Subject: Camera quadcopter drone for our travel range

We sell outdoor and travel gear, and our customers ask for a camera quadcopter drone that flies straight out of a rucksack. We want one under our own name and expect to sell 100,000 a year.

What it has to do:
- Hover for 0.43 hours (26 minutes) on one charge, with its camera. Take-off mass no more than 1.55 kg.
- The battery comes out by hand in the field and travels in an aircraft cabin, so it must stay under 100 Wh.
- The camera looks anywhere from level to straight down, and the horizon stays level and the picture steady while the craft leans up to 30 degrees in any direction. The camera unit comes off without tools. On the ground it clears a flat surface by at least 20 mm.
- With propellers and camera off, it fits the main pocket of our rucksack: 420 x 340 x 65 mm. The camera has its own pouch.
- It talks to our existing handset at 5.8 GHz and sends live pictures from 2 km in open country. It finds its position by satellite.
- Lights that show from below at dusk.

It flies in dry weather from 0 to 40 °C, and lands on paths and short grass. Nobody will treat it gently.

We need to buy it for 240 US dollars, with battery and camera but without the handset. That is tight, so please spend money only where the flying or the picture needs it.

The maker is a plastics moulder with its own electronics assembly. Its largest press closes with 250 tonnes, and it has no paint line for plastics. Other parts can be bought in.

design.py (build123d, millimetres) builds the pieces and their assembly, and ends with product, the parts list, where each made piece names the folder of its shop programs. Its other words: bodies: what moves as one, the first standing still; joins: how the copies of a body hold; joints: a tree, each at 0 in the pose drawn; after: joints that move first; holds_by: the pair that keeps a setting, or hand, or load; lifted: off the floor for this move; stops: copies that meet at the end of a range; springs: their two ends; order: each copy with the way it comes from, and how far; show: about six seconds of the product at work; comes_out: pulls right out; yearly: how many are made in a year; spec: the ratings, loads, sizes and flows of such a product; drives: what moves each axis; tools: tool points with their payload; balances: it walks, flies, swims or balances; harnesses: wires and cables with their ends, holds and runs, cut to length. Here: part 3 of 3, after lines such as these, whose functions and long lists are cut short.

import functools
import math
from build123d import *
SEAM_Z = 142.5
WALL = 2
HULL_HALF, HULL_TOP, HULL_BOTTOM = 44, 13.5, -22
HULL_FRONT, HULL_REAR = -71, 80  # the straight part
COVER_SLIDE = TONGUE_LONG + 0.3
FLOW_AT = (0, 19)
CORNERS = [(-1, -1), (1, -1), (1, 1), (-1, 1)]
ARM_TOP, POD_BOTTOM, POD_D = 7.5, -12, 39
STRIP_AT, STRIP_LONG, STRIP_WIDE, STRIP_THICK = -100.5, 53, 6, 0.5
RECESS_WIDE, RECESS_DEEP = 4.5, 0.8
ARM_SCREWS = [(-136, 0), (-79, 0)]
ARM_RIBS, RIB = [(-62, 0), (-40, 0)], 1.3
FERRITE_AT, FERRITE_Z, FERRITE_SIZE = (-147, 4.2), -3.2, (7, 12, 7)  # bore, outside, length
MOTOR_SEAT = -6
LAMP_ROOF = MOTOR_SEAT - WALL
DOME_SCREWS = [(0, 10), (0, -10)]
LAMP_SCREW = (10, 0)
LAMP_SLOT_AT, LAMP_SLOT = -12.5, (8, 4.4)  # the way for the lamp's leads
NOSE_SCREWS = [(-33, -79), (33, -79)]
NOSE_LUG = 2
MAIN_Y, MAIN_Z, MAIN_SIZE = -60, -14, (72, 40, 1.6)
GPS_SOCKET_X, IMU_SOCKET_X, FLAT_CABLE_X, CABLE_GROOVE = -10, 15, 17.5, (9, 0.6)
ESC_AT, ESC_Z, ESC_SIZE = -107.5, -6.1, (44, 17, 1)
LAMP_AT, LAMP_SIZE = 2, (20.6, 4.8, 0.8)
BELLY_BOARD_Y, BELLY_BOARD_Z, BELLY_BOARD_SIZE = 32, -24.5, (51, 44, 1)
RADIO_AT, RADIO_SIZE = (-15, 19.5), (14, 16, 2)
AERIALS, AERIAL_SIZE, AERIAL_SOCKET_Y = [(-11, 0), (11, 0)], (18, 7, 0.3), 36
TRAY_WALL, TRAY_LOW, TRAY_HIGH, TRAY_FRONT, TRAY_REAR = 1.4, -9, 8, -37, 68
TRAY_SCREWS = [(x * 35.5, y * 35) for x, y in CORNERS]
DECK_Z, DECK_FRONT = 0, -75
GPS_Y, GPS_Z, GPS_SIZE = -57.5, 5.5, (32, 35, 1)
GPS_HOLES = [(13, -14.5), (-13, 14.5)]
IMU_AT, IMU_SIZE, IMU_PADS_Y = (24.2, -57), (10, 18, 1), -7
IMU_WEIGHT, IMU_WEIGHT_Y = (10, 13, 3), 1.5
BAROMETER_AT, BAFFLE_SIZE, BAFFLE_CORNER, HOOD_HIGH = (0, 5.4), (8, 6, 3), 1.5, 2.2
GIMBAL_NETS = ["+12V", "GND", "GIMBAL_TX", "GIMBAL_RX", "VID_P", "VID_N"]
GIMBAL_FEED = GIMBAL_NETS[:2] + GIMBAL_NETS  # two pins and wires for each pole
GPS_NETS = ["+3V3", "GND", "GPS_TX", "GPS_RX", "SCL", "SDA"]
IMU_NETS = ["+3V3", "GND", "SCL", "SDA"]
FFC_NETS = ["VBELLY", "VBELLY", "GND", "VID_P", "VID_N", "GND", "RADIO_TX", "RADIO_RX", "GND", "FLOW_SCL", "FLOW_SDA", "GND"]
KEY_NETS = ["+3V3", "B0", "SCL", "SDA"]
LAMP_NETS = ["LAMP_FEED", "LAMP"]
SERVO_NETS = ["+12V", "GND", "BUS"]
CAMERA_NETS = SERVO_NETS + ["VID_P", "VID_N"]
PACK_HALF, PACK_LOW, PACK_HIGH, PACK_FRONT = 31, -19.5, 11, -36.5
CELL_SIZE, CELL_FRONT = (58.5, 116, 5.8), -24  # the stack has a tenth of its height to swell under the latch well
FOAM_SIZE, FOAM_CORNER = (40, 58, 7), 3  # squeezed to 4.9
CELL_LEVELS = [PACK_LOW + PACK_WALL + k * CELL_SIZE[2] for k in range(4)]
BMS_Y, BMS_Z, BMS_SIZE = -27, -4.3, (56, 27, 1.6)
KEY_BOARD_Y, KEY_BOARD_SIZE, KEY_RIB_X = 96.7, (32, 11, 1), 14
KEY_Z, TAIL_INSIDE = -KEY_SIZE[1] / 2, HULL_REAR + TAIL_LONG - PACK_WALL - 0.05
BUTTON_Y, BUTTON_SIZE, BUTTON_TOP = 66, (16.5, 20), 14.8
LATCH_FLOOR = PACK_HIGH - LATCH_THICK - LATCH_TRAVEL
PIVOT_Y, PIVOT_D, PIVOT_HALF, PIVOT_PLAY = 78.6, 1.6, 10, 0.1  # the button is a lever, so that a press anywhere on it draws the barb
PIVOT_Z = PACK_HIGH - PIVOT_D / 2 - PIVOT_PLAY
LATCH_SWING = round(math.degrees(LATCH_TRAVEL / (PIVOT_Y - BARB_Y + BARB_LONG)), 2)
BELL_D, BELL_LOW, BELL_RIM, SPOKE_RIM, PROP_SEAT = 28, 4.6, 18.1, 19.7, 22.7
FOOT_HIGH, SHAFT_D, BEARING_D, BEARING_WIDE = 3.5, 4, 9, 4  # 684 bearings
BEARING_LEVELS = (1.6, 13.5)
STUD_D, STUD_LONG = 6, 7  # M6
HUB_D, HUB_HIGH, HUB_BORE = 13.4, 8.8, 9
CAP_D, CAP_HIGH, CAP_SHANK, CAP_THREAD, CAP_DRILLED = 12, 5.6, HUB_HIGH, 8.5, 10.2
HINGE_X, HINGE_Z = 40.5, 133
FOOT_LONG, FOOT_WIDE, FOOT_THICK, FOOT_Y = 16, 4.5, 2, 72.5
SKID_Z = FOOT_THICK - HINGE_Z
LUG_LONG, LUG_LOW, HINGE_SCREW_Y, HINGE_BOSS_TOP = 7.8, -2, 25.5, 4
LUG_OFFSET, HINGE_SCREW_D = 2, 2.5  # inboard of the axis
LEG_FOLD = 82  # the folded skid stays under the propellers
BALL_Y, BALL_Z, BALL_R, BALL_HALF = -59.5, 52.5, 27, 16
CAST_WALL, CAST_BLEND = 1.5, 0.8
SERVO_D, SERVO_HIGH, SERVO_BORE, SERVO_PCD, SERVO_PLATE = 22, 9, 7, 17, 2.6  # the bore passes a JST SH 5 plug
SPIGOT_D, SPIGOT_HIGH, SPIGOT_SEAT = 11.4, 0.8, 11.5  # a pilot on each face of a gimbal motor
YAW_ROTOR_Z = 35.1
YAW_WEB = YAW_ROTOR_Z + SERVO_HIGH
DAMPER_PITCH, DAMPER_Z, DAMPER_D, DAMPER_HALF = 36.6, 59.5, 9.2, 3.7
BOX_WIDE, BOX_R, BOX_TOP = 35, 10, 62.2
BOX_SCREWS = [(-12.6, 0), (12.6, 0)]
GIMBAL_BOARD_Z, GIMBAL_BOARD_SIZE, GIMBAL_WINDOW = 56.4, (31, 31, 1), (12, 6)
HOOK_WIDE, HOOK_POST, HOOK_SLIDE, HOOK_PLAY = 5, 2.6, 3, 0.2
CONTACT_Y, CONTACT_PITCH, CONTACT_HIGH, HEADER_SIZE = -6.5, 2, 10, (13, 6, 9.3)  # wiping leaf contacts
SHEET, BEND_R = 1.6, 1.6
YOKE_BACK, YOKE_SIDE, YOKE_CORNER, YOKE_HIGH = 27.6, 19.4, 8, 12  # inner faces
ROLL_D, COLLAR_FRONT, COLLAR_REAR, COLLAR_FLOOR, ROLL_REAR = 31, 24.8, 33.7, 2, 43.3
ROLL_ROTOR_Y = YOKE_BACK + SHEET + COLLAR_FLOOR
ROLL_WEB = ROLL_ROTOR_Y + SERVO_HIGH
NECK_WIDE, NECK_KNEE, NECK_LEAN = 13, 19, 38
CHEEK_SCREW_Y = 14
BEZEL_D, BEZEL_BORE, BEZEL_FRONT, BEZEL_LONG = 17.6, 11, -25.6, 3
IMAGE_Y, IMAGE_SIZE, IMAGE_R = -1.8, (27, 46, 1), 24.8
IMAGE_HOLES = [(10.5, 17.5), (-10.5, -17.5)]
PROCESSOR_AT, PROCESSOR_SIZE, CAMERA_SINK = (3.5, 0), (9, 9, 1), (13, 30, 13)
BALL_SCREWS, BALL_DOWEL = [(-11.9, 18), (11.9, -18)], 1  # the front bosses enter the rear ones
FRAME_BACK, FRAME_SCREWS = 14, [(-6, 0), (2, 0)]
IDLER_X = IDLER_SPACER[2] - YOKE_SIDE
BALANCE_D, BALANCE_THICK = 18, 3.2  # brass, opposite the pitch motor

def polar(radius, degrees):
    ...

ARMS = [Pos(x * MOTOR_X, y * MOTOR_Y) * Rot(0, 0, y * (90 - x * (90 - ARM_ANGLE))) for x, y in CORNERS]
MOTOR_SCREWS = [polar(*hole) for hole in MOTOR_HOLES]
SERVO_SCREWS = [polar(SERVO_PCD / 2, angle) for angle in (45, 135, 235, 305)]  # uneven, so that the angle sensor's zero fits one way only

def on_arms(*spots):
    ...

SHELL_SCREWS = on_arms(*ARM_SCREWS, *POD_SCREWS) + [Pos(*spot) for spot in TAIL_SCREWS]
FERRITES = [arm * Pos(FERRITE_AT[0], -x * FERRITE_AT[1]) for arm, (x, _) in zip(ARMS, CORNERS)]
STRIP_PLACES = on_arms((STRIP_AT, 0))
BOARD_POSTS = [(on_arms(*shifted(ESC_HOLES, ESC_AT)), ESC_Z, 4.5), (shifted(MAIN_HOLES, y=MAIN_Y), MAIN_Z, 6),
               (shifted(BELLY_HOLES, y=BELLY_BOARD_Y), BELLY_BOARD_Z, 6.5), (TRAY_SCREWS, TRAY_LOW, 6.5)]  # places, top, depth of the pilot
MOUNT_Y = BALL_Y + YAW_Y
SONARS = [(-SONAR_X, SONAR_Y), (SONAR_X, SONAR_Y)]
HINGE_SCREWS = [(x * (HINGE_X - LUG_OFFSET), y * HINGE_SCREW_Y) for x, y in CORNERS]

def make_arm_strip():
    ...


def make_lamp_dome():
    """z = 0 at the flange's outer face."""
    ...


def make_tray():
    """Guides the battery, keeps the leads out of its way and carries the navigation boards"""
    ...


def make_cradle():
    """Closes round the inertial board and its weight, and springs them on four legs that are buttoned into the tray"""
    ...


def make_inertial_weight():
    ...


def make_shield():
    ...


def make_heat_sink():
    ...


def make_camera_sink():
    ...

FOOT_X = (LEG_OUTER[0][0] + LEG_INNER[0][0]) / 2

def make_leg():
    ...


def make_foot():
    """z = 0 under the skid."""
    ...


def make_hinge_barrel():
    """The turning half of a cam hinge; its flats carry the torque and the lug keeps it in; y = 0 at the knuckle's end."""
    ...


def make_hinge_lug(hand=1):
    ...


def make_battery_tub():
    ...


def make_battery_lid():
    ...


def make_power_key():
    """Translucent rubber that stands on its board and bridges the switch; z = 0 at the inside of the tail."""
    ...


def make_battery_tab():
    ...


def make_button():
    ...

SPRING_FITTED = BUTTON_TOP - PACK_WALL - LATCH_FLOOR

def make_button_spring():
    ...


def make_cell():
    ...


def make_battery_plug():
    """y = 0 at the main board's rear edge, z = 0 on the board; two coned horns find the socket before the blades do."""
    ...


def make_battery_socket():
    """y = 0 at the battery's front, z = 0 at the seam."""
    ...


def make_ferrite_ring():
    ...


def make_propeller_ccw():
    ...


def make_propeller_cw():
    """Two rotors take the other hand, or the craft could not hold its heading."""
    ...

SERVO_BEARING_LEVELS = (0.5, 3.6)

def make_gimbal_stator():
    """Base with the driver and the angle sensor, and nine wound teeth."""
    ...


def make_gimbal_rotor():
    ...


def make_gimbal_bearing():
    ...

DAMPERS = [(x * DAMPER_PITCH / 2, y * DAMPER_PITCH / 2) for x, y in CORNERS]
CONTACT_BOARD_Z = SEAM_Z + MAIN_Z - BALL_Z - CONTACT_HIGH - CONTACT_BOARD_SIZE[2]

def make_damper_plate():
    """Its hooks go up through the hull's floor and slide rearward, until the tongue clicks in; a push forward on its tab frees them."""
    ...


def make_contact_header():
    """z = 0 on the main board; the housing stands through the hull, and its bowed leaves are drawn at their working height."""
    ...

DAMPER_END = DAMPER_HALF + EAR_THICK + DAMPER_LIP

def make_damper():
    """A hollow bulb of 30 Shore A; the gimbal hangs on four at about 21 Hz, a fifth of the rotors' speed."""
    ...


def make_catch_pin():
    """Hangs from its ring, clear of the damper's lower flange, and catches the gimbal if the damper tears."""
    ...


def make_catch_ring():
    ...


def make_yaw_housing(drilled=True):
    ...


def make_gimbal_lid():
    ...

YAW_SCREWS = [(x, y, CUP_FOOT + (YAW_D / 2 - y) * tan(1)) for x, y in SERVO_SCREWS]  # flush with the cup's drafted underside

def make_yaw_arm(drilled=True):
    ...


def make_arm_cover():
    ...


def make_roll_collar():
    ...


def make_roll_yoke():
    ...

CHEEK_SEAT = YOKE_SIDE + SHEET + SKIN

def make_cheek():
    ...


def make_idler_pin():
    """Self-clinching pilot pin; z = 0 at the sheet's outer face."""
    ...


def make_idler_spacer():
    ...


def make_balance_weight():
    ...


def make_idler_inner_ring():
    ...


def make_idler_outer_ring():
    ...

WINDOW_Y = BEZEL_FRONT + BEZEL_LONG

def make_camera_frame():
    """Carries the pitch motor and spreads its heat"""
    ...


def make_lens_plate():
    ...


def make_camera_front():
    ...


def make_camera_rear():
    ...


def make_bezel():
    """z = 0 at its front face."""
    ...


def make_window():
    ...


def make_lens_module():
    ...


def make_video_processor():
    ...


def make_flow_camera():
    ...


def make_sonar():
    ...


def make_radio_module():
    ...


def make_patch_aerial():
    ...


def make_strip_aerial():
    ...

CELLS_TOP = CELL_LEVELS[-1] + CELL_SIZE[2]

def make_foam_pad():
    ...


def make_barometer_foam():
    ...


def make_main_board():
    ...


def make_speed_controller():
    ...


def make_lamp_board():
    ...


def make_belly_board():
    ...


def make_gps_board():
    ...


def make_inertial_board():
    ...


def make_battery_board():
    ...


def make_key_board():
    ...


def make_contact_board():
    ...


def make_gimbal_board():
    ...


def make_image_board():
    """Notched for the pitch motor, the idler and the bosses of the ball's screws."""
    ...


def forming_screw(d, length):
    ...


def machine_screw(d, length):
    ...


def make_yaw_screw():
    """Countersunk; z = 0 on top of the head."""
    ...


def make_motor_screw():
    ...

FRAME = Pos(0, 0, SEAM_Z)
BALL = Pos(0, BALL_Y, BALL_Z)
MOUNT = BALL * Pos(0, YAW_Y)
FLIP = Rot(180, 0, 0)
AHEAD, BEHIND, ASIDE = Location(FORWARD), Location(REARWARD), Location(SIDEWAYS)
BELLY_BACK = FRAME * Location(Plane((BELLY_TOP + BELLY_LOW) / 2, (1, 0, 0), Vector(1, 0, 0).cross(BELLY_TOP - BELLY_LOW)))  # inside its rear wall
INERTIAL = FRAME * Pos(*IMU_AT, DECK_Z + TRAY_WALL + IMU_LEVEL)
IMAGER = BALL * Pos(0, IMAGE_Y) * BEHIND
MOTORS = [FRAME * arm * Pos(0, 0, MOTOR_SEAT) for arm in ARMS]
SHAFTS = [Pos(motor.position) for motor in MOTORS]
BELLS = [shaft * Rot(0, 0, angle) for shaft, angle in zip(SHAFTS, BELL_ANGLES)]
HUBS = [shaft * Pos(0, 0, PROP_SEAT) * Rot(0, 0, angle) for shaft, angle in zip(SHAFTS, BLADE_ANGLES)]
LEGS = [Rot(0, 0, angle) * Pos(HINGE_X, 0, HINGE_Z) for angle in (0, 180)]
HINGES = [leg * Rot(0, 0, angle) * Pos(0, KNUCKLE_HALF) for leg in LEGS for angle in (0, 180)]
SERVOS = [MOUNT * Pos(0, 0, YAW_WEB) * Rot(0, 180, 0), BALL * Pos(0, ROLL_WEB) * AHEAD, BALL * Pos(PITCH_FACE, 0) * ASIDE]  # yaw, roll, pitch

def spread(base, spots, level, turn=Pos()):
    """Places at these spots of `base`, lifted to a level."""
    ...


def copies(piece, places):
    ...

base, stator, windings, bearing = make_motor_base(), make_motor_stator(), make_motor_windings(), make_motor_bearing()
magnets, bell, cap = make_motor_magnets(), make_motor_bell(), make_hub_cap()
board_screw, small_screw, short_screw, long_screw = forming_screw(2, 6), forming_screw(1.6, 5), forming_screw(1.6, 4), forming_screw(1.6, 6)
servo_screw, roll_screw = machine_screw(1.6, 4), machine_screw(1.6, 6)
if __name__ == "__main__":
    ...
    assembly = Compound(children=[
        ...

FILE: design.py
        FRAME * make_tray(),  # Tray-1
        *copies(make_arm_strip(), spread(FRAME, STRIP_PLACES, POD_BOTTOM + RECESS_DEEP - STRIP_THICK)),  # Arm strip
        *copies(make_lamp_dome(), spread(FRAME, ARMS, POD_BOTTOM)),  # Lamp dome
        *copies(make_lamp_board(), spread(FRAME, on_arms((LAMP_AT, 0)), LAMP_ROOF, FLIP)),  # Lamp board
        *copies(make_speed_controller(), spread(FRAME, on_arms((ESC_AT, 0)), ESC_Z)),  # Speed controller
        FRAME * Pos(0, MAIN_Y, MAIN_Z) * make_main_board(),  # Main board-1
        FRAME * Pos(0, MAIN_Y + MAIN_SIZE[1] / 2, MAIN_Z + MAIN_SIZE[2]) * make_battery_plug(),  # Battery plug-1
        FRAME * Pos(0, MOUNT_Y + CONTACT_Y, MAIN_Z) * FLIP * make_contact_header(),  # Contact header-1
        FRAME * Pos(0, GPS_Y, DECK_Z + TRAY_WALL) * make_shield(),  # Shield-1
        FRAME * Pos(0, GPS_Y, GPS_Z) * make_gps_board(),  # GPS board-1
        FRAME * Pos(0, GPS_Y, GPS_Z + GPS_SIZE[2]) * make_patch_aerial(),  # Patch aerial-1
        FRAME * Pos(*IMU_AT, DECK_Z + TRAY_WALL) * make_cradle(),  # Cradle-1
        INERTIAL * make_inertial_board(),  # Inertial board-1
        INERTIAL * Pos(0, IMU_WEIGHT_Y, -IMU_WEIGHT[2]) * make_inertial_weight(),  # Inertial weight-1
        INERTIAL * Pos(*BAROMETER_AT, IMU_SIZE[2]) * make_barometer_foam(),  # Barometer foam-1
        *copies(make_ferrite_ring(), spread(FRAME, FERRITES, FERRITE_Z, ASIDE * Pos(0, 0, -FERRITE_SIZE[2] / 2))),  # Ferrite ring
        FRAME * Pos(0, BELLY_BOARD_Y, BELLY_BOARD_Z) * make_belly_board(),  # Belly board-1
        FRAME * Pos(*FLOW_AT, BELLY_BOARD_Z) * FLIP * make_flow_camera(),  # Flow camera-1
        *copies(make_sonar(), spread(FRAME, SONARS, BELLY_BOARD_Z, FLIP)),  # Sonar
        FRAME * Pos(*RADIO_AT, BELLY_BOARD_Z) * FLIP * make_radio_module(),  # Radio module-1
        FRAME * Pos(*RADIO_AT, BELLY_BOARD_Z - RADIO_SIZE[2]) * FLIP * make_heat_sink(),  # Heat sink-1
        *copies(make_strip_aerial(), spread(BELLY_BACK, AERIALS, 0)),  # Strip aerial

        *copies(base, MOTORS[::2]),  # Motor base
        *copies(stator, MOTORS[::2]),  # Motor stator
        *copies(windings, MOTORS[::2]),  # Motor windings
        *copies(bearing, [motor * Pos(0, 0, z) for motor in MOTORS[::2] for z in BEARING_LEVELS]),  # Motor bearing
        *copies(magnets, BELLS[::2]),  # Motor magnets
        *copies(bell, BELLS[::2]),  # Motor bell
        *copies(base, MOTORS[1::2]),  # Motor base LH
        *copies(stator, MOTORS[1::2]),  # Motor stator LH
        *copies(windings, MOTORS[1::2]),  # Motor windings LH
        *copies(bearing, [motor * Pos(0, 0, z) for motor in MOTORS[1::2] for z in BEARING_LEVELS]),  # Motor bearing LH
        *copies(magnets, BELLS[1::2]),  # Motor magnets LH
        *copies(bell, BELLS[1::2]),  # Motor bell LH
        *copies(make_propeller_ccw(), HUBS[::2]),  # Propeller CCW
        *copies(make_propeller_cw(), HUBS[1::2]),  # Propeller CW
        *copies(cap, spread(Pos(), HUBS[::2], HUB_HIGH)),  # Hub cap RH
        *copies(cap, spread(Pos(), HUBS[1::2], HUB_HIGH)),  # Hub cap LH

        *copies(make_leg(), LEGS),  # Leg
        *copies(make_foot(), [leg * Pos(FOOT_X, y, SKID_Z) for leg in LEGS for y in (-FOOT_Y, FOOT_Y)]),  # Foot
        *copies(make_hinge_barrel(), HINGES),  # Hinge barrel
        *copies(make_hinge_lug(), HINGES[::2]),  # Hinge lug
        *copies(make_hinge_lug(-1), HINGES[1::2]),  # Hinge lug LH

        FRAME * make_battery_tub(),  # Battery tub-1
        FRAME * make_battery_lid(),  # Battery lid-1
        FRAME * make_battery_tab(),  # Battery tab-1
        FRAME * make_button(),  # Button-1
        FRAME * Pos(0, BUTTON_Y, LATCH_FLOOR) * make_button_spring(),  # Button spring-1
        *copies(make_cell(), [FRAME * Pos(0, CELL_FRONT, z) for z in CELL_LEVELS]),  # Cell
        FRAME * Pos(0, CELL_FRONT + FOAM_SIZE[1] / 2 + 4, CELLS_TOP) * make_foam_pad(),  # Foam pad-1
        FRAME * Pos(0, BMS_Y, BMS_Z) * AHEAD * make_battery_board(),  # Battery board-1
        FRAME * Pos(0, PACK_FRONT) * make_battery_socket(),  # Battery socket-1
        FRAME * Pos(0, KEY_BOARD_Y, KEY_Z) * BEHIND * make_key_board(),  # Key board-1
        FRAME * Pos(0, TAIL_INSIDE, KEY_Z) * BEHIND * make_power_key(),  # Power key-1

        MOUNT * make_damper_plate(),  # Damper plate-1
        MOUNT * Pos(0, 0, CONTACT_BOARD_Z) * make_contact_board(),  # Contact board-1
        *copies(make_damper(), spread(MOUNT, DAMPERS, DAMPER_Z)),  # Damper
        *copies(make_catch_pin(), spread(MOUNT, DAMPERS, DAMPER_Z)),  # Catch pin
        *copies(make_catch_ring(), spread(MOUNT, DAMPERS, DAMPER_Z + DAMPER_END)),  # Catch ring
        MOUNT * make_yaw_housing(),  # Yaw housing-1
        MOUNT * Pos(0, 0, GIMBAL_BOARD_Z) * make_gimbal_board(),  # Gimbal board-1
        MOUNT * make_gimbal_lid(),  # Gimbal lid-1
        *copies(make_gimbal_stator(), SERVOS),  # Gimbal stator
        *copies(make_gimbal_rotor(), SERVOS),  # Gimbal rotor
        *copies(make_gimbal_bearing(), [servo * Pos(0, 0, z) for servo in SERVOS for z in SERVO_BEARING_LEVELS]),  # Gimbal bearing
        BALL * make_yaw_arm(),  # Yaw arm-1
        BALL * make_arm_cover(),  # Arm cover-1
        BALL * make_roll_collar(),  # Roll collar-1
        BALL * make_roll_yoke(),  # Roll yoke-1
        *copies(make_cheek(), [BALL, BALL * Rot(0, 180, 0)]),  # Cheek
        BALL * Pos(-YOKE_SIDE - SHEET, 0) * ASIDE * make_idler_pin(),  # Idler pin-1
        BALL * Pos(-YOKE_SIDE, 0) * ASIDE * make_idler_spacer(),  # Idler spacer-1
        BALL * Pos(-YOKE_SIDE - SHEET - BALANCE_THICK, 0) * ASIDE * make_balance_weight(),  # Balance weight-1
        BALL * Pos(IDLER_X, 0) * ASIDE * make_idler_inner_ring(),  # Idler inner ring-1
        BALL * Pos(IDLER_X, 0) * ASIDE * make_idler_outer_ring(),  # Idler outer ring-1
        BALL * make_camera_frame(),  # Camera frame-1
        BALL * make_camera_rear(),  # Camera rear-1
        BALL * make_camera_front(),  # Camera front-1
        IMAGER * Pos(0, 0, -IMAGE_SIZE[2]) * make_image_board(),  # Image board-1
        IMAGER * Pos(*PROCESSOR_AT) * make_video_processor(),  # Video processor-1
        IMAGER * Pos(*PROCESSOR_AT, PROCESSOR_SIZE[2]) * make_camera_sink(),  # Camera sink-1
        BALL * Pos(0, IMAGE_Y - IMAGE_SIZE[2]) * AHEAD * make_lens_module(),  # Lens module-1
        BALL * make_lens_plate(),  # Lens plate-1
        BALL * Pos(0, WINDOW_Y) * BEHIND * make_window(),  # Window-1
        BALL * Pos(0, BEZEL_FRONT) * AHEAD * make_bezel(),  # Bezel-1

        *copies(forming_screw(2, 7), spread(FRAME, SHELL_SCREWS, -WALL, FLIP)),  # Shell screw
        *copies(forming_screw(2, 10), spread(FRAME, NOSE_SCREWS, -NOSE_LUG - WALL, FLIP)),  # Nose screw
        *copies(forming_screw(HINGE_SCREW_D, 16), spread(Pos(), HINGE_SCREWS, HINGE_Z + LUG_LOW, FLIP)),  # Hinge screw
        *copies(make_motor_screw(), spread(FRAME, on_arms(*MOTOR_SCREWS), LAMP_ROOF, FLIP)),  # Motor screw

        *copies(forming_screw(2, 5), spread(FRAME, BOARD_POSTS[0][0], ESC_Z + ESC_SIZE[2])),  # Controller screw
        *copies(board_screw, spread(FRAME, BOARD_POSTS[1][0], MAIN_Z + MAIN_SIZE[2])),  # Board screw
        *copies(board_screw, spread(FRAME, BOARD_POSTS[2][0], BELLY_BOARD_Z + BELLY_BOARD_SIZE[2])),  # Board screw
        *copies(board_screw, spread(FRAME, TRAY_SCREWS, TRAY_LOW + TRAY_WALL)),  # Board screw
        *copies(board_screw, spread(FRAME * Pos(0, GPS_Y), GPS_HOLES, GPS_Z + GPS_SIZE[2])),  # Board screw
        *copies(long_screw, spread(FRAME, on_arms(*DOME_SCREWS), LAMP_ROOF - WALL, FLIP)),  # Cover screw
        *copies(long_screw, spread(BALL * BEHIND, BALL_SCREWS, BALL_DOWEL + WALL)),  # Cover screw
        *copies(small_screw, spread(FRAME, on_arms(LAMP_SCREW), LAMP_ROOF - LAMP_SIZE[2], FLIP)),  # Small screw
        *copies(small_screw, spread(IMAGER, IMAGE_HOLES, 0)),  # Small screw
        *copies(small_screw, spread(BALL * AHEAD, FRAME_SCREWS, -FRAME_BACK)),  # Small screw
        *copies(short_screw, [BALL * Rot(0, angle, 0) * Pos(CHEEK_SEAT, CHEEK_SCREW_Y) * ASIDE for angle in (0, 180)]),  # Cheek screw
        *copies(servo_screw, spread(SERVOS[0], SERVO_SCREWS, -CAST_WALL, FLIP)),  # Axis screw
        *copies(servo_screw, spread(SERVOS[1], SERVO_SCREWS[2:], -CAST_WALL, FLIP)),  # Axis screw
        *copies(servo_screw, spread(SERVOS[2], SERVO_SCREWS, -SHEET, FLIP)),  # Axis screw
        *copies(servo_screw, spread(SERVOS[2], SERVO_SCREWS, SERVO_HIGH + SHEET)),  # Axis screw
        *copies(roll_screw, spread(SERVOS[1], SERVO_SCREWS, SERVO_HIGH + COLLAR_FLOOR + SHEET)),  # Roll screw
        *copies(roll_screw, spread(SERVOS[1], SERVO_SCREWS[:2], -CAST_WALL - WALL, FLIP)),  # Roll screw
        *copies(make_yaw_screw(), spread(MOUNT, YAW_SCREWS, 0, FLIP)),  # Yaw screw
        *copies(machine_screw(2, 10), spread(MOUNT, BOX_SCREWS, BOX_TOP)),  # Lid screw
    ])


# ---------------------------------------------------------------- wiring
# VBAT   15.2 V, 35 A rated, 62 A peak   four 76 A cells, battery board (70 A fuse, switch in the plus lead), 70 A blade plug, planes of the main board
# +12V   1.5 A                           fused converter on the main board: over the leaf contacts to gimbal and camera, which take 1.15 A at most
# +3V3   1 A                             converter on the main board, with a fuse of its own: flight controller, satellite receiver, compass, inertial board
# Rotor motors (8.4 A rated, 15 A peak) and fused pod lamps: one speed controller each; harnesses Supply, Phases and Lamp
# Gimbal motors (0.3 A, own driver and angle sensor): bus and fused outlets of the gimbal board; harnesses Yaw, Roll, Camera and Pitch
# Radio, flow camera and sonars: belly board, on a fused feed from VBAT; harnesses Belly and Aerial (on its sockets J2 and J3)
# Power key and charge lamps: key board, harness Key; it works the battery board's switch, which cuts all drives
ROTOR_AMPS, SERVO_AMPS, CAMERA_AMPS = 8.4, 0.3, 0.25


def spot(place, *at):
    return [round(v, 2) for v in (place * Pos(*at)).position]


def heading(place, way):
    return [round(v, 4) for v in (place * Pos(*way)).position - place.position]


def pads(board, ref):
    return {"board": board, "ref": ref}


def leads(unit, place, at, out, row, pitch):
    return {"on": unit, "by": "lead", "at": spot(place, *at), "out": heading(place, out), "row": heading(place, row), "pitch": pitch}


def stuck(by, on, place, at, along):
    return {"by": by, "on": on, "at": spot(place, *at), "along": heading(place, along)}


def cores(nets, size, amps, first=1):
    """Pin to pin; the first two carry the supply."""
    colours = ("red", "black", "white", "yellow", "green", "blue")
    return [[net, f"a.{k}", f"b.{k}", f"{size} {colour}", amps if k < first + 2 else 0.01] for k, (net, colour) in enumerate(zip(nets, colours), first)]


def servo_cores(outlet, amps):
    return cores([f"{outlet}>+12V", *SERVO_NETS[1:]], FINE, amps)


def video_pair(nets):
    """Two micro-coax lines; their screens are crimped with the ground wire."""
    return [{"kind": "micro coax", "d": 0.35, "from": "a", "to": "b", "cores": [[net, str(pin), str(pin), "white", 0.01]]}
            for pin, net in enumerate(nets, 1) if net.startswith("VID")]


def harness(name, after, a, b, via, **words):
    return {"name": name, "after": after, "ends": {"a": a, "b": b}, "runs": [["a", *via, "b"]]} | words


def motor_part(part, k):
    """Rotors 2 and 4 turn clockwise, and have the motor with the left-hand stud."""
    return f"Motor {part}{'' if k % 2 else ' LH'}-{(k + 1) // 2}"


def arm_harnesses(k):
    (x, y), arm, controller = CORNERS[k - 1], FRAME * ARMS[k - 1], f"Speed controller-{k}"
    past_boss, rib = ARM_SCREWS[1][0], ARM_RIBS[1][0]
    root = [*(spot(FRAME * FERRITES[k - 1], end, 0, FERRITE_Z) for end in (-5, 4)), spot(arm, ARM_SCREWS[0][0], -6.2 * x, -1)]
    if y < 0:
        after, via, holds = "Board screw-4", [58, *root], {}
    else:
        after, via = "Board screw-11", [65, spot(FRAME, 36 * x, -40, 5), "tray", 90, spot(FRAME, 36 * x, 32, 6), *root]
        holds = {"tray": stuck("tape", "Tray-1", FRAME, (35.2 * x, 0, 6), REAR)}
    supply = cores(["VBAT", "GND"], "AWG18 silicone", ROTOR_AMPS) + [[f"PWM{k}>PWM", "a.3", "b.3", "AWG28 white", 0.01], ["GND", "a.4", "b.4", "AWG28 black", 0.01]]
    return [
        harness(f"Supply {k}", after, pads("Main board-1", f"J{k + 1}") | ON_BENCH, pads(controller, "J1"), via, holds=holds, wires=supply),
        harness(f"Phases {k}", "Controller screw-8", pads(controller, "J2"), leads(motor_part("base", k), arm, (-8.8, 0, MOTOR_SEAT + 1.8), LEFT, REAR, 2.4),
                [70, spot(arm, past_boss, -6.2, 1), "rib", 33], holds={"rib": stuck("glue", "Lower shell-1", arm, (rib, -1, MOTOR_SEAT + 2.6), RIGHT)},
                wires=[[net, f"a.{n}", f"b.{n}", f"AWG18 silicone {colour}", ROTOR_AMPS] for n, (net, colour) in enumerate(zip("UVW", ("red", "yellow", "black")), 1)]),
        harness(f"Lamp {k}", "Controller screw-8", pads(controller, "J3"), pads(f"Lamp board-{k}", "J1") | {"out": heading(arm, LEFT)},
                [55, spot(arm, past_boss, 6.5, -2), "rib", 35, spot(arm, LAMP_SLOT_AT - 8, 0, LAMP_ROOF - 0.8)],
                holds={"rib": stuck("glue", "Lower shell-1", arm, (rib, 5, MOTOR_SEAT + 0.8), RIGHT)}, wires=cores(LAMP_NETS, "AWG30", 0.02)),
    ]


def aerial_harness(k):
    x, out = AERIALS[k - 1][0], (LEFT, RIGHT)[k - 1]
    aerial = leads(f"Strip aerial-{k}", BELLY_BACK, (3 * out[0], 1.5, AERIAL_SIZE[2] + 0.5), out, REAR, 1)
    socket = {"on": "Belly board-1", "by": "U.FL", "at": spot(FRAME, x, AERIAL_SOCKET_Y, BELLY_BOARD_Z + BELLY_BOARD_SIZE[2] + 1.3), "out": UP, "row": RIGHT, "exit": REAR}
    holds = {"edge": stuck("tape", "Belly board-1", FRAME, (x, BELLY_BOARD_Y + BELLY_BOARD_SIZE[1] / 2 - 2, BELLY_BOARD_Z + BELLY_BOARD_SIZE[2] + 0.6), REAR)}
    return harness(f"Aerial {k}", "Strip aerial-2", socket, aerial, [15, "edge", 16], holds=holds, cables=[{"kind": "coax", "d": 0.8, "from": "a", "to": "b"}])


def servo_leads(k, angle):
    return leads(f"Gimbal stator-{k}", SERVOS[k - 1] * Rot(0, 0, angle), (5.1, 0, -SPIGOT_HIGH), DOWN, REAR, 0.8)


UP, DOWN, FRONT, REAR, RIGHT, LEFT = [0, 0, 1], [0, 0, -1], [0, -1, 0], [0, 1, 0], [1, 0, 0], [-1, 0, 0]
UNDER_PACK = HULL_BOTTOM + WALL - CABLE_GROOVE[1] + 0.2
FINE = "AWG32 PTFE"
ON_BENCH = {"after": "Contact header-1"}  # fitted to the main board before it goes into the shell
DOWN_NECK = (0, *polar(1, NECK_LEAN - 90))


def neck_holds(x):
    return {"cup": stuck("tape", "Yaw arm-1", BALL, (x, 29.5, 27.4), DOWN_NECK), "neck": stuck("tape", "Yaw arm-1", BALL, (x, ROLL_WEB + CAST_WALL + 1.3, 13), DOWN)}


def to_neck(x, long):
    """From the gimbal board through the yaw motor, and down the neck of the yaw arm."""
    return [long, spot(MOUNT, x, -1, GIMBAL_BOARD_Z), spot(MOUNT, x, 0, YAW_WEB), spot(MOUNT, x, 0, YAW_ROTOR_Z + 2), spot(BALL, x, 19, 32.5),
            "cup", 21, spot(BALL, x, 38, 20), "neck"]


HARNESSES = [
    *[one for k in (1, 2, 3, 4) for one in arm_harnesses(k)],
    aerial_harness(1), aerial_harness(2),
    harness("Key", "Key board-1", pads("Battery board-1", "J10") | {"after": "Battery socket-1"}, pads("Key board-1", "J1"),
            [58, "cells", 80, spot(FRAME, -20, 88, CELLS_TOP + 1.2)],
            holds={"cells": stuck("tape", "Cell-4", FRAME, (-23, 30, CELLS_TOP + 1), REAR)}, wires=cores(KEY_NETS, "AWG30", 0.02)),
    harness("Receiver", "Board screw-13", pads("Main board-1", "J7"), pads("GPS board-1", "J1"), [30, spot(FRAME, GPS_SOCKET_X, -88, -4)], wires=cores(GPS_NETS, "AWG28", 0.05)),
    harness("Inertial", "@sensor", pads("Main board-1", "J8"), pads("Inertial board-1", "J1") | {"after": "Inertial weight-1", "out": FRONT},
            [34, spot(FRAME, 18, -86, -5), "deck", 14, spot(INERTIAL, 2, -12, 3)],
            holds={"deck": stuck("glue", "Tray-1", FRAME, (IMU_AT[0], DECK_FRONT + 1, DECK_Z + TRAY_WALL + 1), REAR)}, wires=cores(IMU_NETS, "AWG32 silicone", 0.01)),
    harness("Belly", "Board screw-4", pads("Main board-1", "J9") | ON_BENCH, pads("Belly board-1", "J1"), [],
            runs=[{"via": ["a", 13, "front", 30, "rear", 19, "b"], "dressed": True}],
            holds={name: stuck("tape", "Lower shell-1", FRAME, (FLAT_CABLE_X, y, UNDER_PACK), REAR) | {"row": RIGHT} for name, y in (("front", PACK_FRONT), ("rear", -7))},
            cables=[{"kind": "FFC 12-way 0.5 pitch", "from": "a", "to": "b",
                     "cores": [[net, str(pin), str(pin), "white", 0.1] for pin, net in enumerate(FFC_NETS, 1)]}]),
    harness("Gimbal", "Gimbal board-1", pads("Gimbal board-1", "J1"), pads("Contact board-1", "J2") | {"out": DOWN},
            [56, spot(MOUNT, -4, 1.5, GIMBAL_BOARD_Z), spot(MOUNT, -5, 7, 50), spot(MOUNT, 1, 7, 49), spot(MOUNT, 1, 1, GIMBAL_BOARD_Z)],
            wires=cores(GIMBAL_FEED[:2], "AWG30 PTFE", 0.6) + cores(GIMBAL_NETS[:4], "AWG30 PTFE", 0.6, 3), cables=video_pair(GIMBAL_FEED)),
    harness("Yaw", "Gimbal board-1", pads("Gimbal board-1", "J3") | {"keyed": "by its length"}, servo_leads(1, 180), [19, spot(MOUNT, 4.4, 1, GIMBAL_BOARD_Z)],
            wires=servo_cores("YAW_12V", SERVO_AMPS)),
    harness("Roll", "Gimbal board-1", pads("Gimbal board-1", "J4") | {"keyed": "by its length"}, servo_leads(2, 225), [*to_neck(-1.3, 56), 19],
            holds=neck_holds(-1.3), wires=servo_cores("ROLL_12V", SERVO_AMPS)),
    harness("Pitch", "Axis screw-14", pads("Image board-1", "J2"), servo_leads(3, 60), [48, spot(BALL, 5, 10, 6), spot(BALL, 4, 13, 17)], wires=cores(SERVO_NETS, FINE, SERVO_AMPS)),
    # Laid into the open roll collar as a finished harness; its plugs go on through each hollow shaft as that motor is fitted
    harness("Camera", "Roll collar-1", pads("Gimbal board-1", "J2") | {"after": "Gimbal board-1"}, pads("Image board-1", "J1"),
            [*to_neck(1.3, 55), 60, spot(SERVOS[1], 0, 0, 1), spot(SERVOS[1], 0, 0, SERVO_HIGH - 2), spot(BALL, 9, ROLL_ROTOR_Y - 1, 0), spot(BALL, 18.5, 25, 2), "yoke", 78,
             spot(BALL, 24, 4, 0), spot(SERVOS[2], 0, 0, SERVO_HIGH - 1), spot(SERVOS[2], 0, 0, -2), spot(BALL, 5, 9, -6), spot(BALL, 4, 13, -17)],
            holds={name: hold | {"after": "Axis screw-6"} for name, hold in neck_holds(1.3).items()}
            | {"yoke": stuck("tape", "Roll yoke-1", BALL, (YOKE_SIDE + SHEET + 1, CHEEK_SCREW_Y, 4.4), FRONT)},
            wires=servo_cores("CAMERA_12V", SERVO_AMPS + CAMERA_AMPS), cables=video_pair(CAMERA_NETS)),
]


# ---------------------------------------------------------------- product
def some(name, first, last=None):
    """Copies 1 to `first` of a piece, or `first` to `last`."""
    return [f"{name}-{k}" for k in (range(first, last + 1) if last else range(1, first + 1))]


def put(names, way=None, travel=30):
    step = {"put": [names] if isinstance(names, str) else names}
    return step | {"from": way, "travel": travel} if way else step


def group(name, *steps):
    return {"group": name, "steps": list(steps)}


def tapped(d, pitch, spots, start, end):
    return [{"male": False, "d": d, "pitch": pitch, "from": [*spot, start], "to": [*spot, end]} for spot in spots]


BLACK, PAINT = "#232325 plastic", "#232325 paint"
ROTOR_MOTOR = "brushless outrunner motor 2212, 800 KV, 17.4 V 15 A"
GIMBAL_MOTOR = "hollow-shaft brushless gimbal motor 22 x 9, 12 V 0.3 A, with angle sensor and bus driver"
CAM_HINGE = f"sprung cam detent torque hinge 7 x 15, left and right pair, clicks and stops at 0 and {LEG_FOLD} degrees, 0.35 N m"
PROPELLERS = ["Propeller CCW-1", "Propeller CW-1", "Propeller CCW-2", "Propeller CW-2"]
CAPS = ["Hub cap RH-1", "Hub cap LH-1", "Hub cap RH-2", "Hub cap LH-2"]
FOUR = (1, 2, 3, 4)
SIDES = {1: "left leg", 2: "right leg"}
AXES = {1: "yaw", 2: "roll", 3: "pitch"}

MADE = [
    ("PC-ABS", BLACK, ["Top cover", "Nose panel", "Tray", "Damper plate", "Gimbal lid", "Arm cover", "Roll collar", "Cheek", "Camera rear", "Camera front", "Lens plate"]),
    ("PC-ABS V0", BLACK, ["Battery tub", "Battery lid", "Battery tab"]),
    ("PC", BLACK, ["Arm strip", "Lamp dome"]),  # the domes are smoked, and black only while their lamps are off
    ("PA6-GF30", "#e2e2e2 plastic", ["Propeller CCW", "Propeller CW"]),
    ("PA6-GF30", BLACK, ["Lower shell", "Upper shell", "Leg"]),
    ("PA6", BLACK, ["Catch pin"]),
    ("acetal (POM)", BLACK, ["Button"]),
    ("TPE", "black rubber", ["Foot"]),
    ("silicone", "#c6c6ca rubber", ["Damper"]),
    ("silicone", "dark grey rubber", ["Cradle", "Power key"]),  # the key lets the charge lamps through
    ("foam", "grey foam", ["Foam pad", "Barometer foam"]),
    ("aluminium A380", PAINT, ["Yaw housing", "Yaw arm"]),
    ("aluminium 5052-H32", "black anodised", ["Roll yoke", "Camera frame"]),
    ("aluminium 6061-T6", "polished aluminium", ["Hub cap RH", "Hub cap LH"]),
    ("aluminium 6061-T6", "black anodised", ["Bezel"]),
    ("aluminium 6063-T6", "aluminium", ["Heat sink", "Camera sink"]),
    ("brass C360", "brass", ["Inertial weight", "Balance weight"]),
    ("copper", "copper", ["Shield"]),
    ("stainless steel 304", "stainless steel", ["Button spring"]),
    ("FR4", "green", ["Main board", "Speed controller", "Lamp board", "GPS board", "Inertial board", "Belly board", "Battery board",
                      "Key board", "Contact board", "Gimbal board", "Image board"]),
]
MOTOR_PARTS = [("base", "aluminium", "black anodised", 5), ("stator", "electrical steel", "blackened steel", 13), ("windings", "copper", "#3a2418 paint", 11),
               ("bearing", "steel", "steel", 1), ("magnets", "NdFeB", "blackened steel", 9), ("bell", "aluminium and steel", "aluminium", 15)]
BOUGHT = [  # name, as sold, material, finish, grams
    *[(f"Motor {part}", f"{ROTOR_MOTOR}, CCW, right-hand M6 stud", *rest) for part, *rest in MOTOR_PARTS],
    *[(f"Motor {part} LH", f"{ROTOR_MOTOR}, CW, left-hand M6 stud", *rest) for part, *rest in MOTOR_PARTS],
    ("Gimbal stator", GIMBAL_MOTOR, "aluminium and copper", "black anodised", 6),
    ("Gimbal rotor", GIMBAL_MOTOR, "aluminium and steel", "black anodised", 6),
    ("Gimbal bearing", GIMBAL_MOTOR, "steel", "steel", 0.6),
    ("Hinge barrel", CAM_HINGE, "steel", "steel", 3),
    ("Hinge lug", CAM_HINGE, "steel", "steel", 6),
    ("Hinge lug LH", CAM_HINGE, "steel", "steel", 6),
    ("Cell", "high-voltage lithium polymer pouch cell 5.8 x 58.5 x 116, 3.8 V, 5100 mAh, 15 C, tabs", "lithium polymer", "aluminium", 101),
    ("Battery plug", "blade battery plug, 10 blades at 2.5 mm and two guide horns, 70 A on four a pole, board mount", "nylon and brass", BLACK, 6),
    ("Battery socket", "blade battery socket, 10 ways at 2.5 mm, 70 A on four a pole, board mount", "nylon and brass", BLACK, 5),
    ("Contact header", "wiping leaf-spring contact block, 6 ways, 2 mm pitch, 11 free and 10 working height, 2 A, board mount", "nylon and brass", BLACK, 1.2),
    ("Catch ring", "push-on retaining ring for a 2 mm shaft, 6.5 x 0.25", "spring steel", "blackened steel", 0.05),
    ("Yaw screw", "countersunk screw ISO 7046 M1.6 x 8", "steel", "blackened steel", 0.12),
    ("Ferrite ring", "ferrite ring core 12 x 7 x 7", "ferrite", "#3c3c40 plastic", 2.6),
    ("Patch aerial", "GPS and GLONASS ceramic patch antenna 25 x 25 x 4", "ceramic", "#d8cdb8 plastic", 10),
    ("Strip aerial", "adhesive flexible antenna 5.8 GHz, 18 x 7, with coax lead", "polyimide", BLACK, 0.3),
    ("Radio module", "shielded 5.8 GHz video and control radio module, 3.3 V 1.5 W", "FR4 and steel", "nickel", 2),
    ("Flow camera", "optical flow camera module 8 x 8, 3.3 V", "plastic and glass", "black plastic", 0.6),
    ("Sonar", "ultrasonic transducer 10 x 7, 40 kHz", "aluminium", "black anodised", 0.8),
    ("Lens module", "camera module, 1/2.3 inch 12 MP sensor with M12 lens, 18.5 long, 4-lane MIPI, 3.3 V 0.4 W", "plastic and glass", "#0a0a0c plastic", 5),
    ("Video processor", "4K camera processor with 256 MB of DRAM in its package, QFN 9 x 9, 1.4 W", "epoxy and copper", "black plastic", 0.25),
    ("Window", "coated glass window 16 x 0.8", "glass", "clear", 0.4),
    ("Idler pin", "self-clinching pilot pin 3 x 10, ground to 2.97", "stainless steel", "stainless steel", 0.6),
    ("Idler spacer", "spacer sleeve 3 x 4 x 5", "brass", "brass", 0.2),
]
# Every screw that goes into metal has a patch of thread locker
STANDARD = {"Shell screw": "TAPPING 2x7", "Nose screw": "TAPPING 2x10", "Hinge screw": "TAPPING 2.5x16", "Controller screw": "TAPPING 2x5", "Board screw": "TAPPING 2x6",
            "Cover screw": "TAPPING 1.6x6", "Small screw": "TAPPING 1.6x5", "Cheek screw": "TAPPING 1.6x4", "Motor screw": "ISO7380 M3x5",
            "Axis screw": "ISO7045 M1.6x4", "Roll screw": "ISO7045 M1.6x6", "Lid screw": "ISO7045 M2x10",
            "Idler inner ring": "BEARING 683", "Idler outer ring": "BEARING 683"}

PIECES = {name: {"folder": name.lower().replace(" ", "_"), "material": material, "finish": finish} for material, finish, names in MADE for name in names}
PIECES |= {name: {"bought": sold, "material": material, "finish": finish, "grams": grams} for name, sold, material, finish, grams in BOUGHT}
PIECES |= {name: {"bought": sold} for name, sold in STANDARD.items()}
for name in ("Shell screw", "Nose screw", "Hinge screw", "Cover screw", "Cheek screw", "Roll screw", "Lid screw"):
    PIECES[name]["finish"] = "blackened steel"
PIECES["Motor base"]["threads"] = PIECES["Motor base LH"]["threads"] = tapped(3, 0.5, MOTOR_SCREWS, 0, FOOT_HIGH)
PIECES["Yaw screw"]["threads"] = [{"male": True, "d": 1.6, "pitch": 0.35, "from": [0, 0, -1], "to": [0, 0, -8]}]
PIECES["Motor bell"]["threads"] = [{"male": True, "d": STUD_D, "pitch": 1, "from": [0, 0, PROP_SEAT], "to": [0, 0, PROP_SEAT + STUD_LONG]}]
PIECES["Hub cap RH"]["threads"] = tapped(STUD_D, 1, [(0, 0)], -CAP_SHANK, CAP_THREAD - CAP_SHANK)
for left, right in (("Motor bell LH", "Motor bell"), ("Hub cap LH", "Hub cap RH")):
    PIECES[left]["threads"] = [thread | {"left": True} for thread in PIECES[right]["threads"]]
PIECES["Gimbal stator"]["threads"] = tapped(1.6, 0.35, SERVO_SCREWS, 0, SERVO_PLATE)
PIECES["Gimbal rotor"]["threads"] = tapped(1.6, 0.35, SERVO_SCREWS, SERVO_HIGH, SERVO_HIGH - SERVO_PLATE)
PIECES["Yaw housing"]["threads"] = tapped(2, 0.4, BOX_SCREWS, GIMBAL_BOARD_Z, GIMBAL_BOARD_Z - 5.5)


def rotor_motor(k):
    bearings = some("Motor bearing", k, k + 1) if k % 2 else some("Motor bearing LH", k - 1, k)
    return [motor_part(part, k) for part in ("base", "stator", "windings", "magnets", "bell")] + bearings


def gimbal_stator(k):
    return [f"Gimbal stator-{k}", *some("Gimbal bearing", 2 * k - 1, 2 * k)]


def gimbal_motor(k):
    return [*gimbal_stator(k), f"Gimbal rotor-{k}"]


ORDER = [
    group("face", put("Camera front-1"), put("Lens plate-1", FRONT), put("Window-1", FRONT), put("Bezel-1", FRONT),
          group("imager", put("Image board-1"), put("Lens module-1", FRONT), put("Video processor-1", REAR), put("Camera sink-1", REAR)),
          put("@imager", REAR), put(some("Small screw", 5, 6), REAR)),
    group("back", put("Camera frame-1"), put(gimbal_motor(3), RIGHT), put(some("Axis screw", 7, 10), LEFT), put("Camera rear-1", REAR), put(some("Small screw", 7, 8), FRONT)),
    group("mount", put("Damper plate-1"), put("Contact board-1", UP)),
    group("gimbal", put("Roll yoke-1"), put("Idler pin-1", LEFT), put("Balance weight-1", LEFT),
          *[put(names) | {"path": [[10, 0, 0], [0, -30, 0]]} for names in ("Idler spacer-1", ["Idler inner ring-1", "Idler outer ring-1"])],
          put("Roll collar-1", REAR), put(gimbal_motor(2), REAR), put(some("Roll screw", 4), FRONT, 50),
          put("@back") | {"path": [[-1, 0, 0], [0, -60, 0]], "turn": {"at": BALL.position, "axis": RIGHT, "angle": 180}},  # its open side goes over the idler first
          put(some("Axis screw", 11, 14), RIGHT), put("@face", FRONT, 45), put(some("Cover screw", 9, 10), REAR),
          group("yaw", put("Yaw arm-1"), put(gimbal_motor(1), UP), put(some("Yaw screw", 4), DOWN), put("Yaw housing-1", UP), put(some("Axis screw", 4), UP)),
          put("@yaw", REAR, 70), put(some("Axis screw", 5, 6), REAR), put("Gimbal board-1", UP), put("Gimbal lid-1", UP), put(some("Lid screw", 2), UP),
          put("Arm cover-1", REAR), put(some("Roll screw", 5, 6), REAR),
          put("Cheek-1", RIGHT), put("Cheek screw-1", RIGHT), put("Cheek-2", LEFT), put("Cheek screw-2", LEFT), put(some("Damper", 4), UP), put("@mount", UP),
          *[put(f"Catch pin-{k}") | {"path": [[0, 0, -17], [30 * x, 0, 0]]} for k, (x, _) in zip(FOUR, CORNERS)], put(some("Catch ring", 4), UP)),
    group("cells", put("Cell-1"), *[put(f"Cell-{k}", UP) for k in (2, 3, 4)], put("Battery board-1", FRONT), put("Battery socket-1", FRONT), put("Foam pad-1", UP)),
    group("battery", put("Battery tub-1"), put("@cells", UP, 40), put("Power key-1", UP), put("Key board-1", UP),
          put("Battery lid-1", UP), put("Button spring-1", UP), put("Button-1", UP), put("Battery tab-1", UP)),
    group("belly", put("Belly board-1"), put(["Flow camera-1", "Radio module-1", *some("Sonar", 2)], DOWN), put("Heat sink-1", DOWN)),
    *[group(SIDES[k], put(f"Leg-{k}"), put(some("Foot", 2 * k - 1, 2 * k), out),
            put([f"Hinge barrel-{2 * k - 1}", f"Hinge lug-{k}"], ways[0]), put([f"Hinge barrel-{2 * k}", f"Hinge lug LH-{k}"], ways[1]))
      for k, out, ways in ((1, RIGHT, (REAR, FRONT)), (2, LEFT, (FRONT, REAR)))],
    *[group(f"propeller {k}", put(cap), put(propeller, DOWN)) for k, propeller, cap in zip(FOUR, PROPELLERS, CAPS)],

    put("Lower shell-1"),
    *[put(rotor_motor(k), UP) for k in FOUR], put(some("Motor screw", 16), DOWN),
    put(some("Lamp board", 4), DOWN), put(some("Small screw", 4), DOWN),
    put(some("Speed controller", 4), UP), put(some("Controller screw", 8), UP), put(some("Ferrite ring", 4), UP),
    put(some("Lamp dome", 4), DOWN), put(some("Cover screw", 8), DOWN),
    put("@belly", UP, 40), put(some("Board screw", 5, 7), UP), put(some("Strip aerial", 2), UP),
    put("@left leg", DOWN), put("@right leg", DOWN), put(some("Hinge screw", 4), DOWN, 16),
    group("main", put("Main board-1"), put("Battery plug-1", UP), put("Contact header-1", DOWN)), put("@main", UP), put(some("Board screw", 4), UP),
    put("Tray-1", UP), put(some("Board screw", 8, 11), UP), put("Shield-1", UP),
    group("receiver", put("GPS board-1"), put("Patch aerial-1", UP)), put("@receiver", UP), put(some("Board screw", 12, 13), UP),
    group("weighted", put("Inertial board-1"), put("Inertial weight-1", DOWN)),
    group("sensor", put("Cradle-1"), put("Barometer foam-1", DOWN), put("@weighted", DOWN)), put("@sensor", UP),
    put("@battery", REAR, 140),
    put("Upper shell-1", UP, 40), put("Top cover-1") | {"path": [[0, -COVER_SLIDE, 0], [0, 0, 30]]}, put("Nose panel-1", FRONT),
    put(some("Nose screw", 2), DOWN), put(some("Shell screw", len(SHELL_SCREWS)), DOWN), put(some("Arm strip", 4), DOWN),
    put("@gimbal") | {"path": [[0, -HOOK_SLIDE, 0], [0, 0, -130]]}, *[put(f"@propeller {k}", UP) for k in FOUR],
]

product = {
    "name": "Camera quadcopter",
    "yearly": 100000,
    "pieces": PIECES,
    "bodies": {
        "frame": ["Lower shell-1"],  # with the yaw housing, which sinks 0.5 on its dampers
        **{f"rotor {k}": [motor_part("bell", k), motor_part("magnets", k), propeller, cap] for k, propeller, cap in zip(FOUR, PROPELLERS, CAPS)},
        **{name: [f"Leg-{k}", *some("Foot", 2 * k - 1, 2 * k), *some("Hinge barrel", 2 * k - 1, 2 * k)] for k, name in SIDES.items()},
        "battery": ["Battery tub-1", "Battery lid-1", "Battery tab-1", "Button spring-1", *some("Cell", 4), "Foam pad-1", "Battery board-1", "Battery socket-1",
                    "Key board-1", "Power key-1"],
        "button": ["Button-1"],
        "yaw arm": ["Yaw arm-1", "Arm cover-1", "Gimbal rotor-1", *gimbal_stator(2), *some("Yaw screw", 4), *some("Axis screw", 5, 6), *some("Roll screw", 5, 6)],
        "yoke": ["Roll yoke-1", "Roll collar-1", "Gimbal rotor-2", "Gimbal rotor-3", "Idler pin-1", "Idler inner ring-1", *some("Cheek", 2), *some("Cheek screw", 2),
                 "Idler spacer-1", "Balance weight-1", *some("Roll screw", 4), *some("Axis screw", 11, 14)],
        "camera": ["Camera frame-1", "Camera rear-1", "Camera front-1", "Lens plate-1", "Image board-1", "Lens module-1", "Window-1", "Bezel-1", "Idler outer ring-1",
                   "Video processor-1", "Camera sink-1", *gimbal_stator(3), *some("Axis screw", 7, 10), *some("Small screw", 5, 8), *some("Cover screw", 9, 10)],
    },
    "joins": [
        *[[propeller, cap, "overmould"] for propeller, cap in zip(PROPELLERS, CAPS)],
        *[[f"{name}-{k}", f"Leg-{(k + 1) // 2}", how] for name, how in (("Foot", "snap"), ("Hinge barrel", "press")) for k in FOUR],
        ["Cradle-1", "Tray-1", "snap"], ["Inertial weight-1", "Cradle-1", "snap"],
        *[[name, "Belly board-1", "solder"] for name in ("Flow camera-1", "Radio module-1", "Sonar-1", "Sonar-2")],
        *[[name, "Main board-1", "solder"] for name in ("Battery plug-1", "Contact header-1")],
        *[[name, "Battery board-1", "solder"] for name in ("Battery socket-1", *some("Cell", 4))],
        *[[name, "Image board-1", "solder"] for name in ("Lens module-1", "Video processor-1")], ["Camera sink-1", "Video processor-1", "glue"],
        ["Patch aerial-1", "GPS board-1", "solder"],  # tape under it carries its weight
        *[[name, "Lower shell-1", "glue"] for name in some("Ferrite ring", 4)], ["Heat sink-1", "Radio module-1", "glue"], ["Key board-1", "Battery tub-1", "glue"],
        *[[name, "Camera front-1", "glue"] for name in ("Lens plate-1", "Window-1", "Bezel-1")],
        *[[name, "Lower shell-1", "glue"] for name in some("Arm strip", 4) + some("Strip aerial", 2)], ["Shield-1", "Tray-1", "glue"], ["Foam pad-1", "Cell-4", "glue"],
        ["Cell-1", "Battery tub-1", "glue"], *[[f"Cell-{k + 1}", f"Cell-{k}", "glue"] for k in (1, 2, 3)], ["Inertial weight-1", "Inertial board-1", "glue"],
        ["Battery lid-1", "Battery tub-1", "weld"], ["Battery tab-1", "Battery lid-1", "weld"],  # ultrasonic; the ridges that melt are drawn as moulded
        ["Damper plate-1", "Lower shell-1", "snap"],
        ["Contact board-1", "Damper plate-1", "glue"],
        *[[f"Damper-{k}", plate, "snap"] for k in FOUR for plate in ("Yaw housing-1", "Damper plate-1")],
        *[[f"Catch ring-{k}", f"Catch pin-{k}", "press"] for k in FOUR],
        ["Idler pin-1", "Roll yoke-1", "press"],  # clinched: the sheet flows into a groove under its head
        ["Idler inner ring-1", "Idler pin-1", "glue"], ["Balance weight-1", "Roll yoke-1", "glue"],
    ],
    "joints": [
        *[{"name": f"rotor {k}", "type": "hinge", "on": "frame", "moves": f"rotor {k}", "at": shaft.position, "axis": UP} for k, shaft in zip(FOUR, SHAFTS)],
        # The gimbal's ranges are the controller's; its hard stops lie 3 to 5 degrees further out.
        {"name": "yaw", "type": "hinge", "on": "frame", "moves": "yaw arm", "at": SERVOS[0].position, "axis": UP, "range": [-45, 45]},
        {"name": "roll", "type": "hinge", "on": "yaw arm", "moves": "yoke", "at": SERVOS[1].position, "axis": REAR, "range": [-40, 40]},
        {"name": "pitch", "type": "hinge", "on": "yoke", "moves": "camera", "at": BALL.position, "axis": RIGHT, "range": [-40, 125]},
        *[{"name": SIDES[k], "type": "hinge", "on": "frame", "moves": SIDES[k], "at": LEGS[k - 1].position, "axis": axis, "range": [0, LEG_FOLD], "lifted": True,
           "holds_by": [f"Hinge lug LH-{k}", f"Hinge barrel-{2 * k}"]} for k, axis in ((1, FRONT), (2, REAR))],
        {"name": "battery", "type": "slide", "on": "frame", "moves": "battery", "at": [0, HULL_REAR, SEAM_Z], "axis": REAR, "range": [0, 120], "comes_out": True,
         "after": {"release": LATCH_SWING}},
        {"name": "release", "type": "hinge", "on": "battery", "moves": "button", "at": [0, PIVOT_Y, SEAM_Z + PIVOT_Z], "axis": RIGHT, "range": [0, LATCH_SWING]},
    ],
    "stops": [{"joint": "release", "at": 0, "between": ["Button-1", "Battery tab-1"]}, {"joint": "release", "at": LATCH_SWING, "between": ["Button-1", "Battery lid-1"]},
              {"joint": "battery", "at": 0, "between": ["Battery tub-1", "Lower shell-1"]}],
    "springs": [{"copy": "Button spring-1", "from": ["battery", [0, BUTTON_Y, SEAM_Z + LATCH_FLOOR]], "to": ["button", [0, BUTTON_Y, SEAM_Z + LATCH_FLOOR + SPRING_FITTED]]}],
    "drives": [*[{"joint": f"rotor {k}", "by": [motor_part("base", k), motor_part("bell", k)], "rated": 0.1, "peak": 0.15, "speed": 57000} for k in FOUR],
               *[{"joint": axis, "by": [f"Gimbal stator-{k}", f"Gimbal rotor-{k}"], "rated": 0.02, "peak": 0.04, "speed": 90 if axis == "pitch" else 150}
                 for k, axis in AXES.items()]],
    "tools": [{"on": "Bezel-1", "at": [0, BALL_Y + BEZEL_FRONT, BALL_Z], "payload_kg": 0}],  # the camera is the only payload
    "balances": True,
    "harnesses": HARNESSES,
    "order": ORDER,
    "show": [{"move": {f"rotor {k}": 1080 * (n + 1) * (-1) ** (k + 1) for k in FOUR} | look, "seconds": 1.2, "steady": True} for n, look in enumerate([
        {"yaw": -45, "pitch": 20}, {"yaw": 45, "pitch": 45}, {"yaw": 0, "pitch": 90, "roll": 25}, {"pitch": 30, "roll": -25}, {"pitch": 0, "roll": 0}])],
    "spec": {"grams": 1390, "volts": 15.2, "watts": 170, "run_hours": 0.41},
}
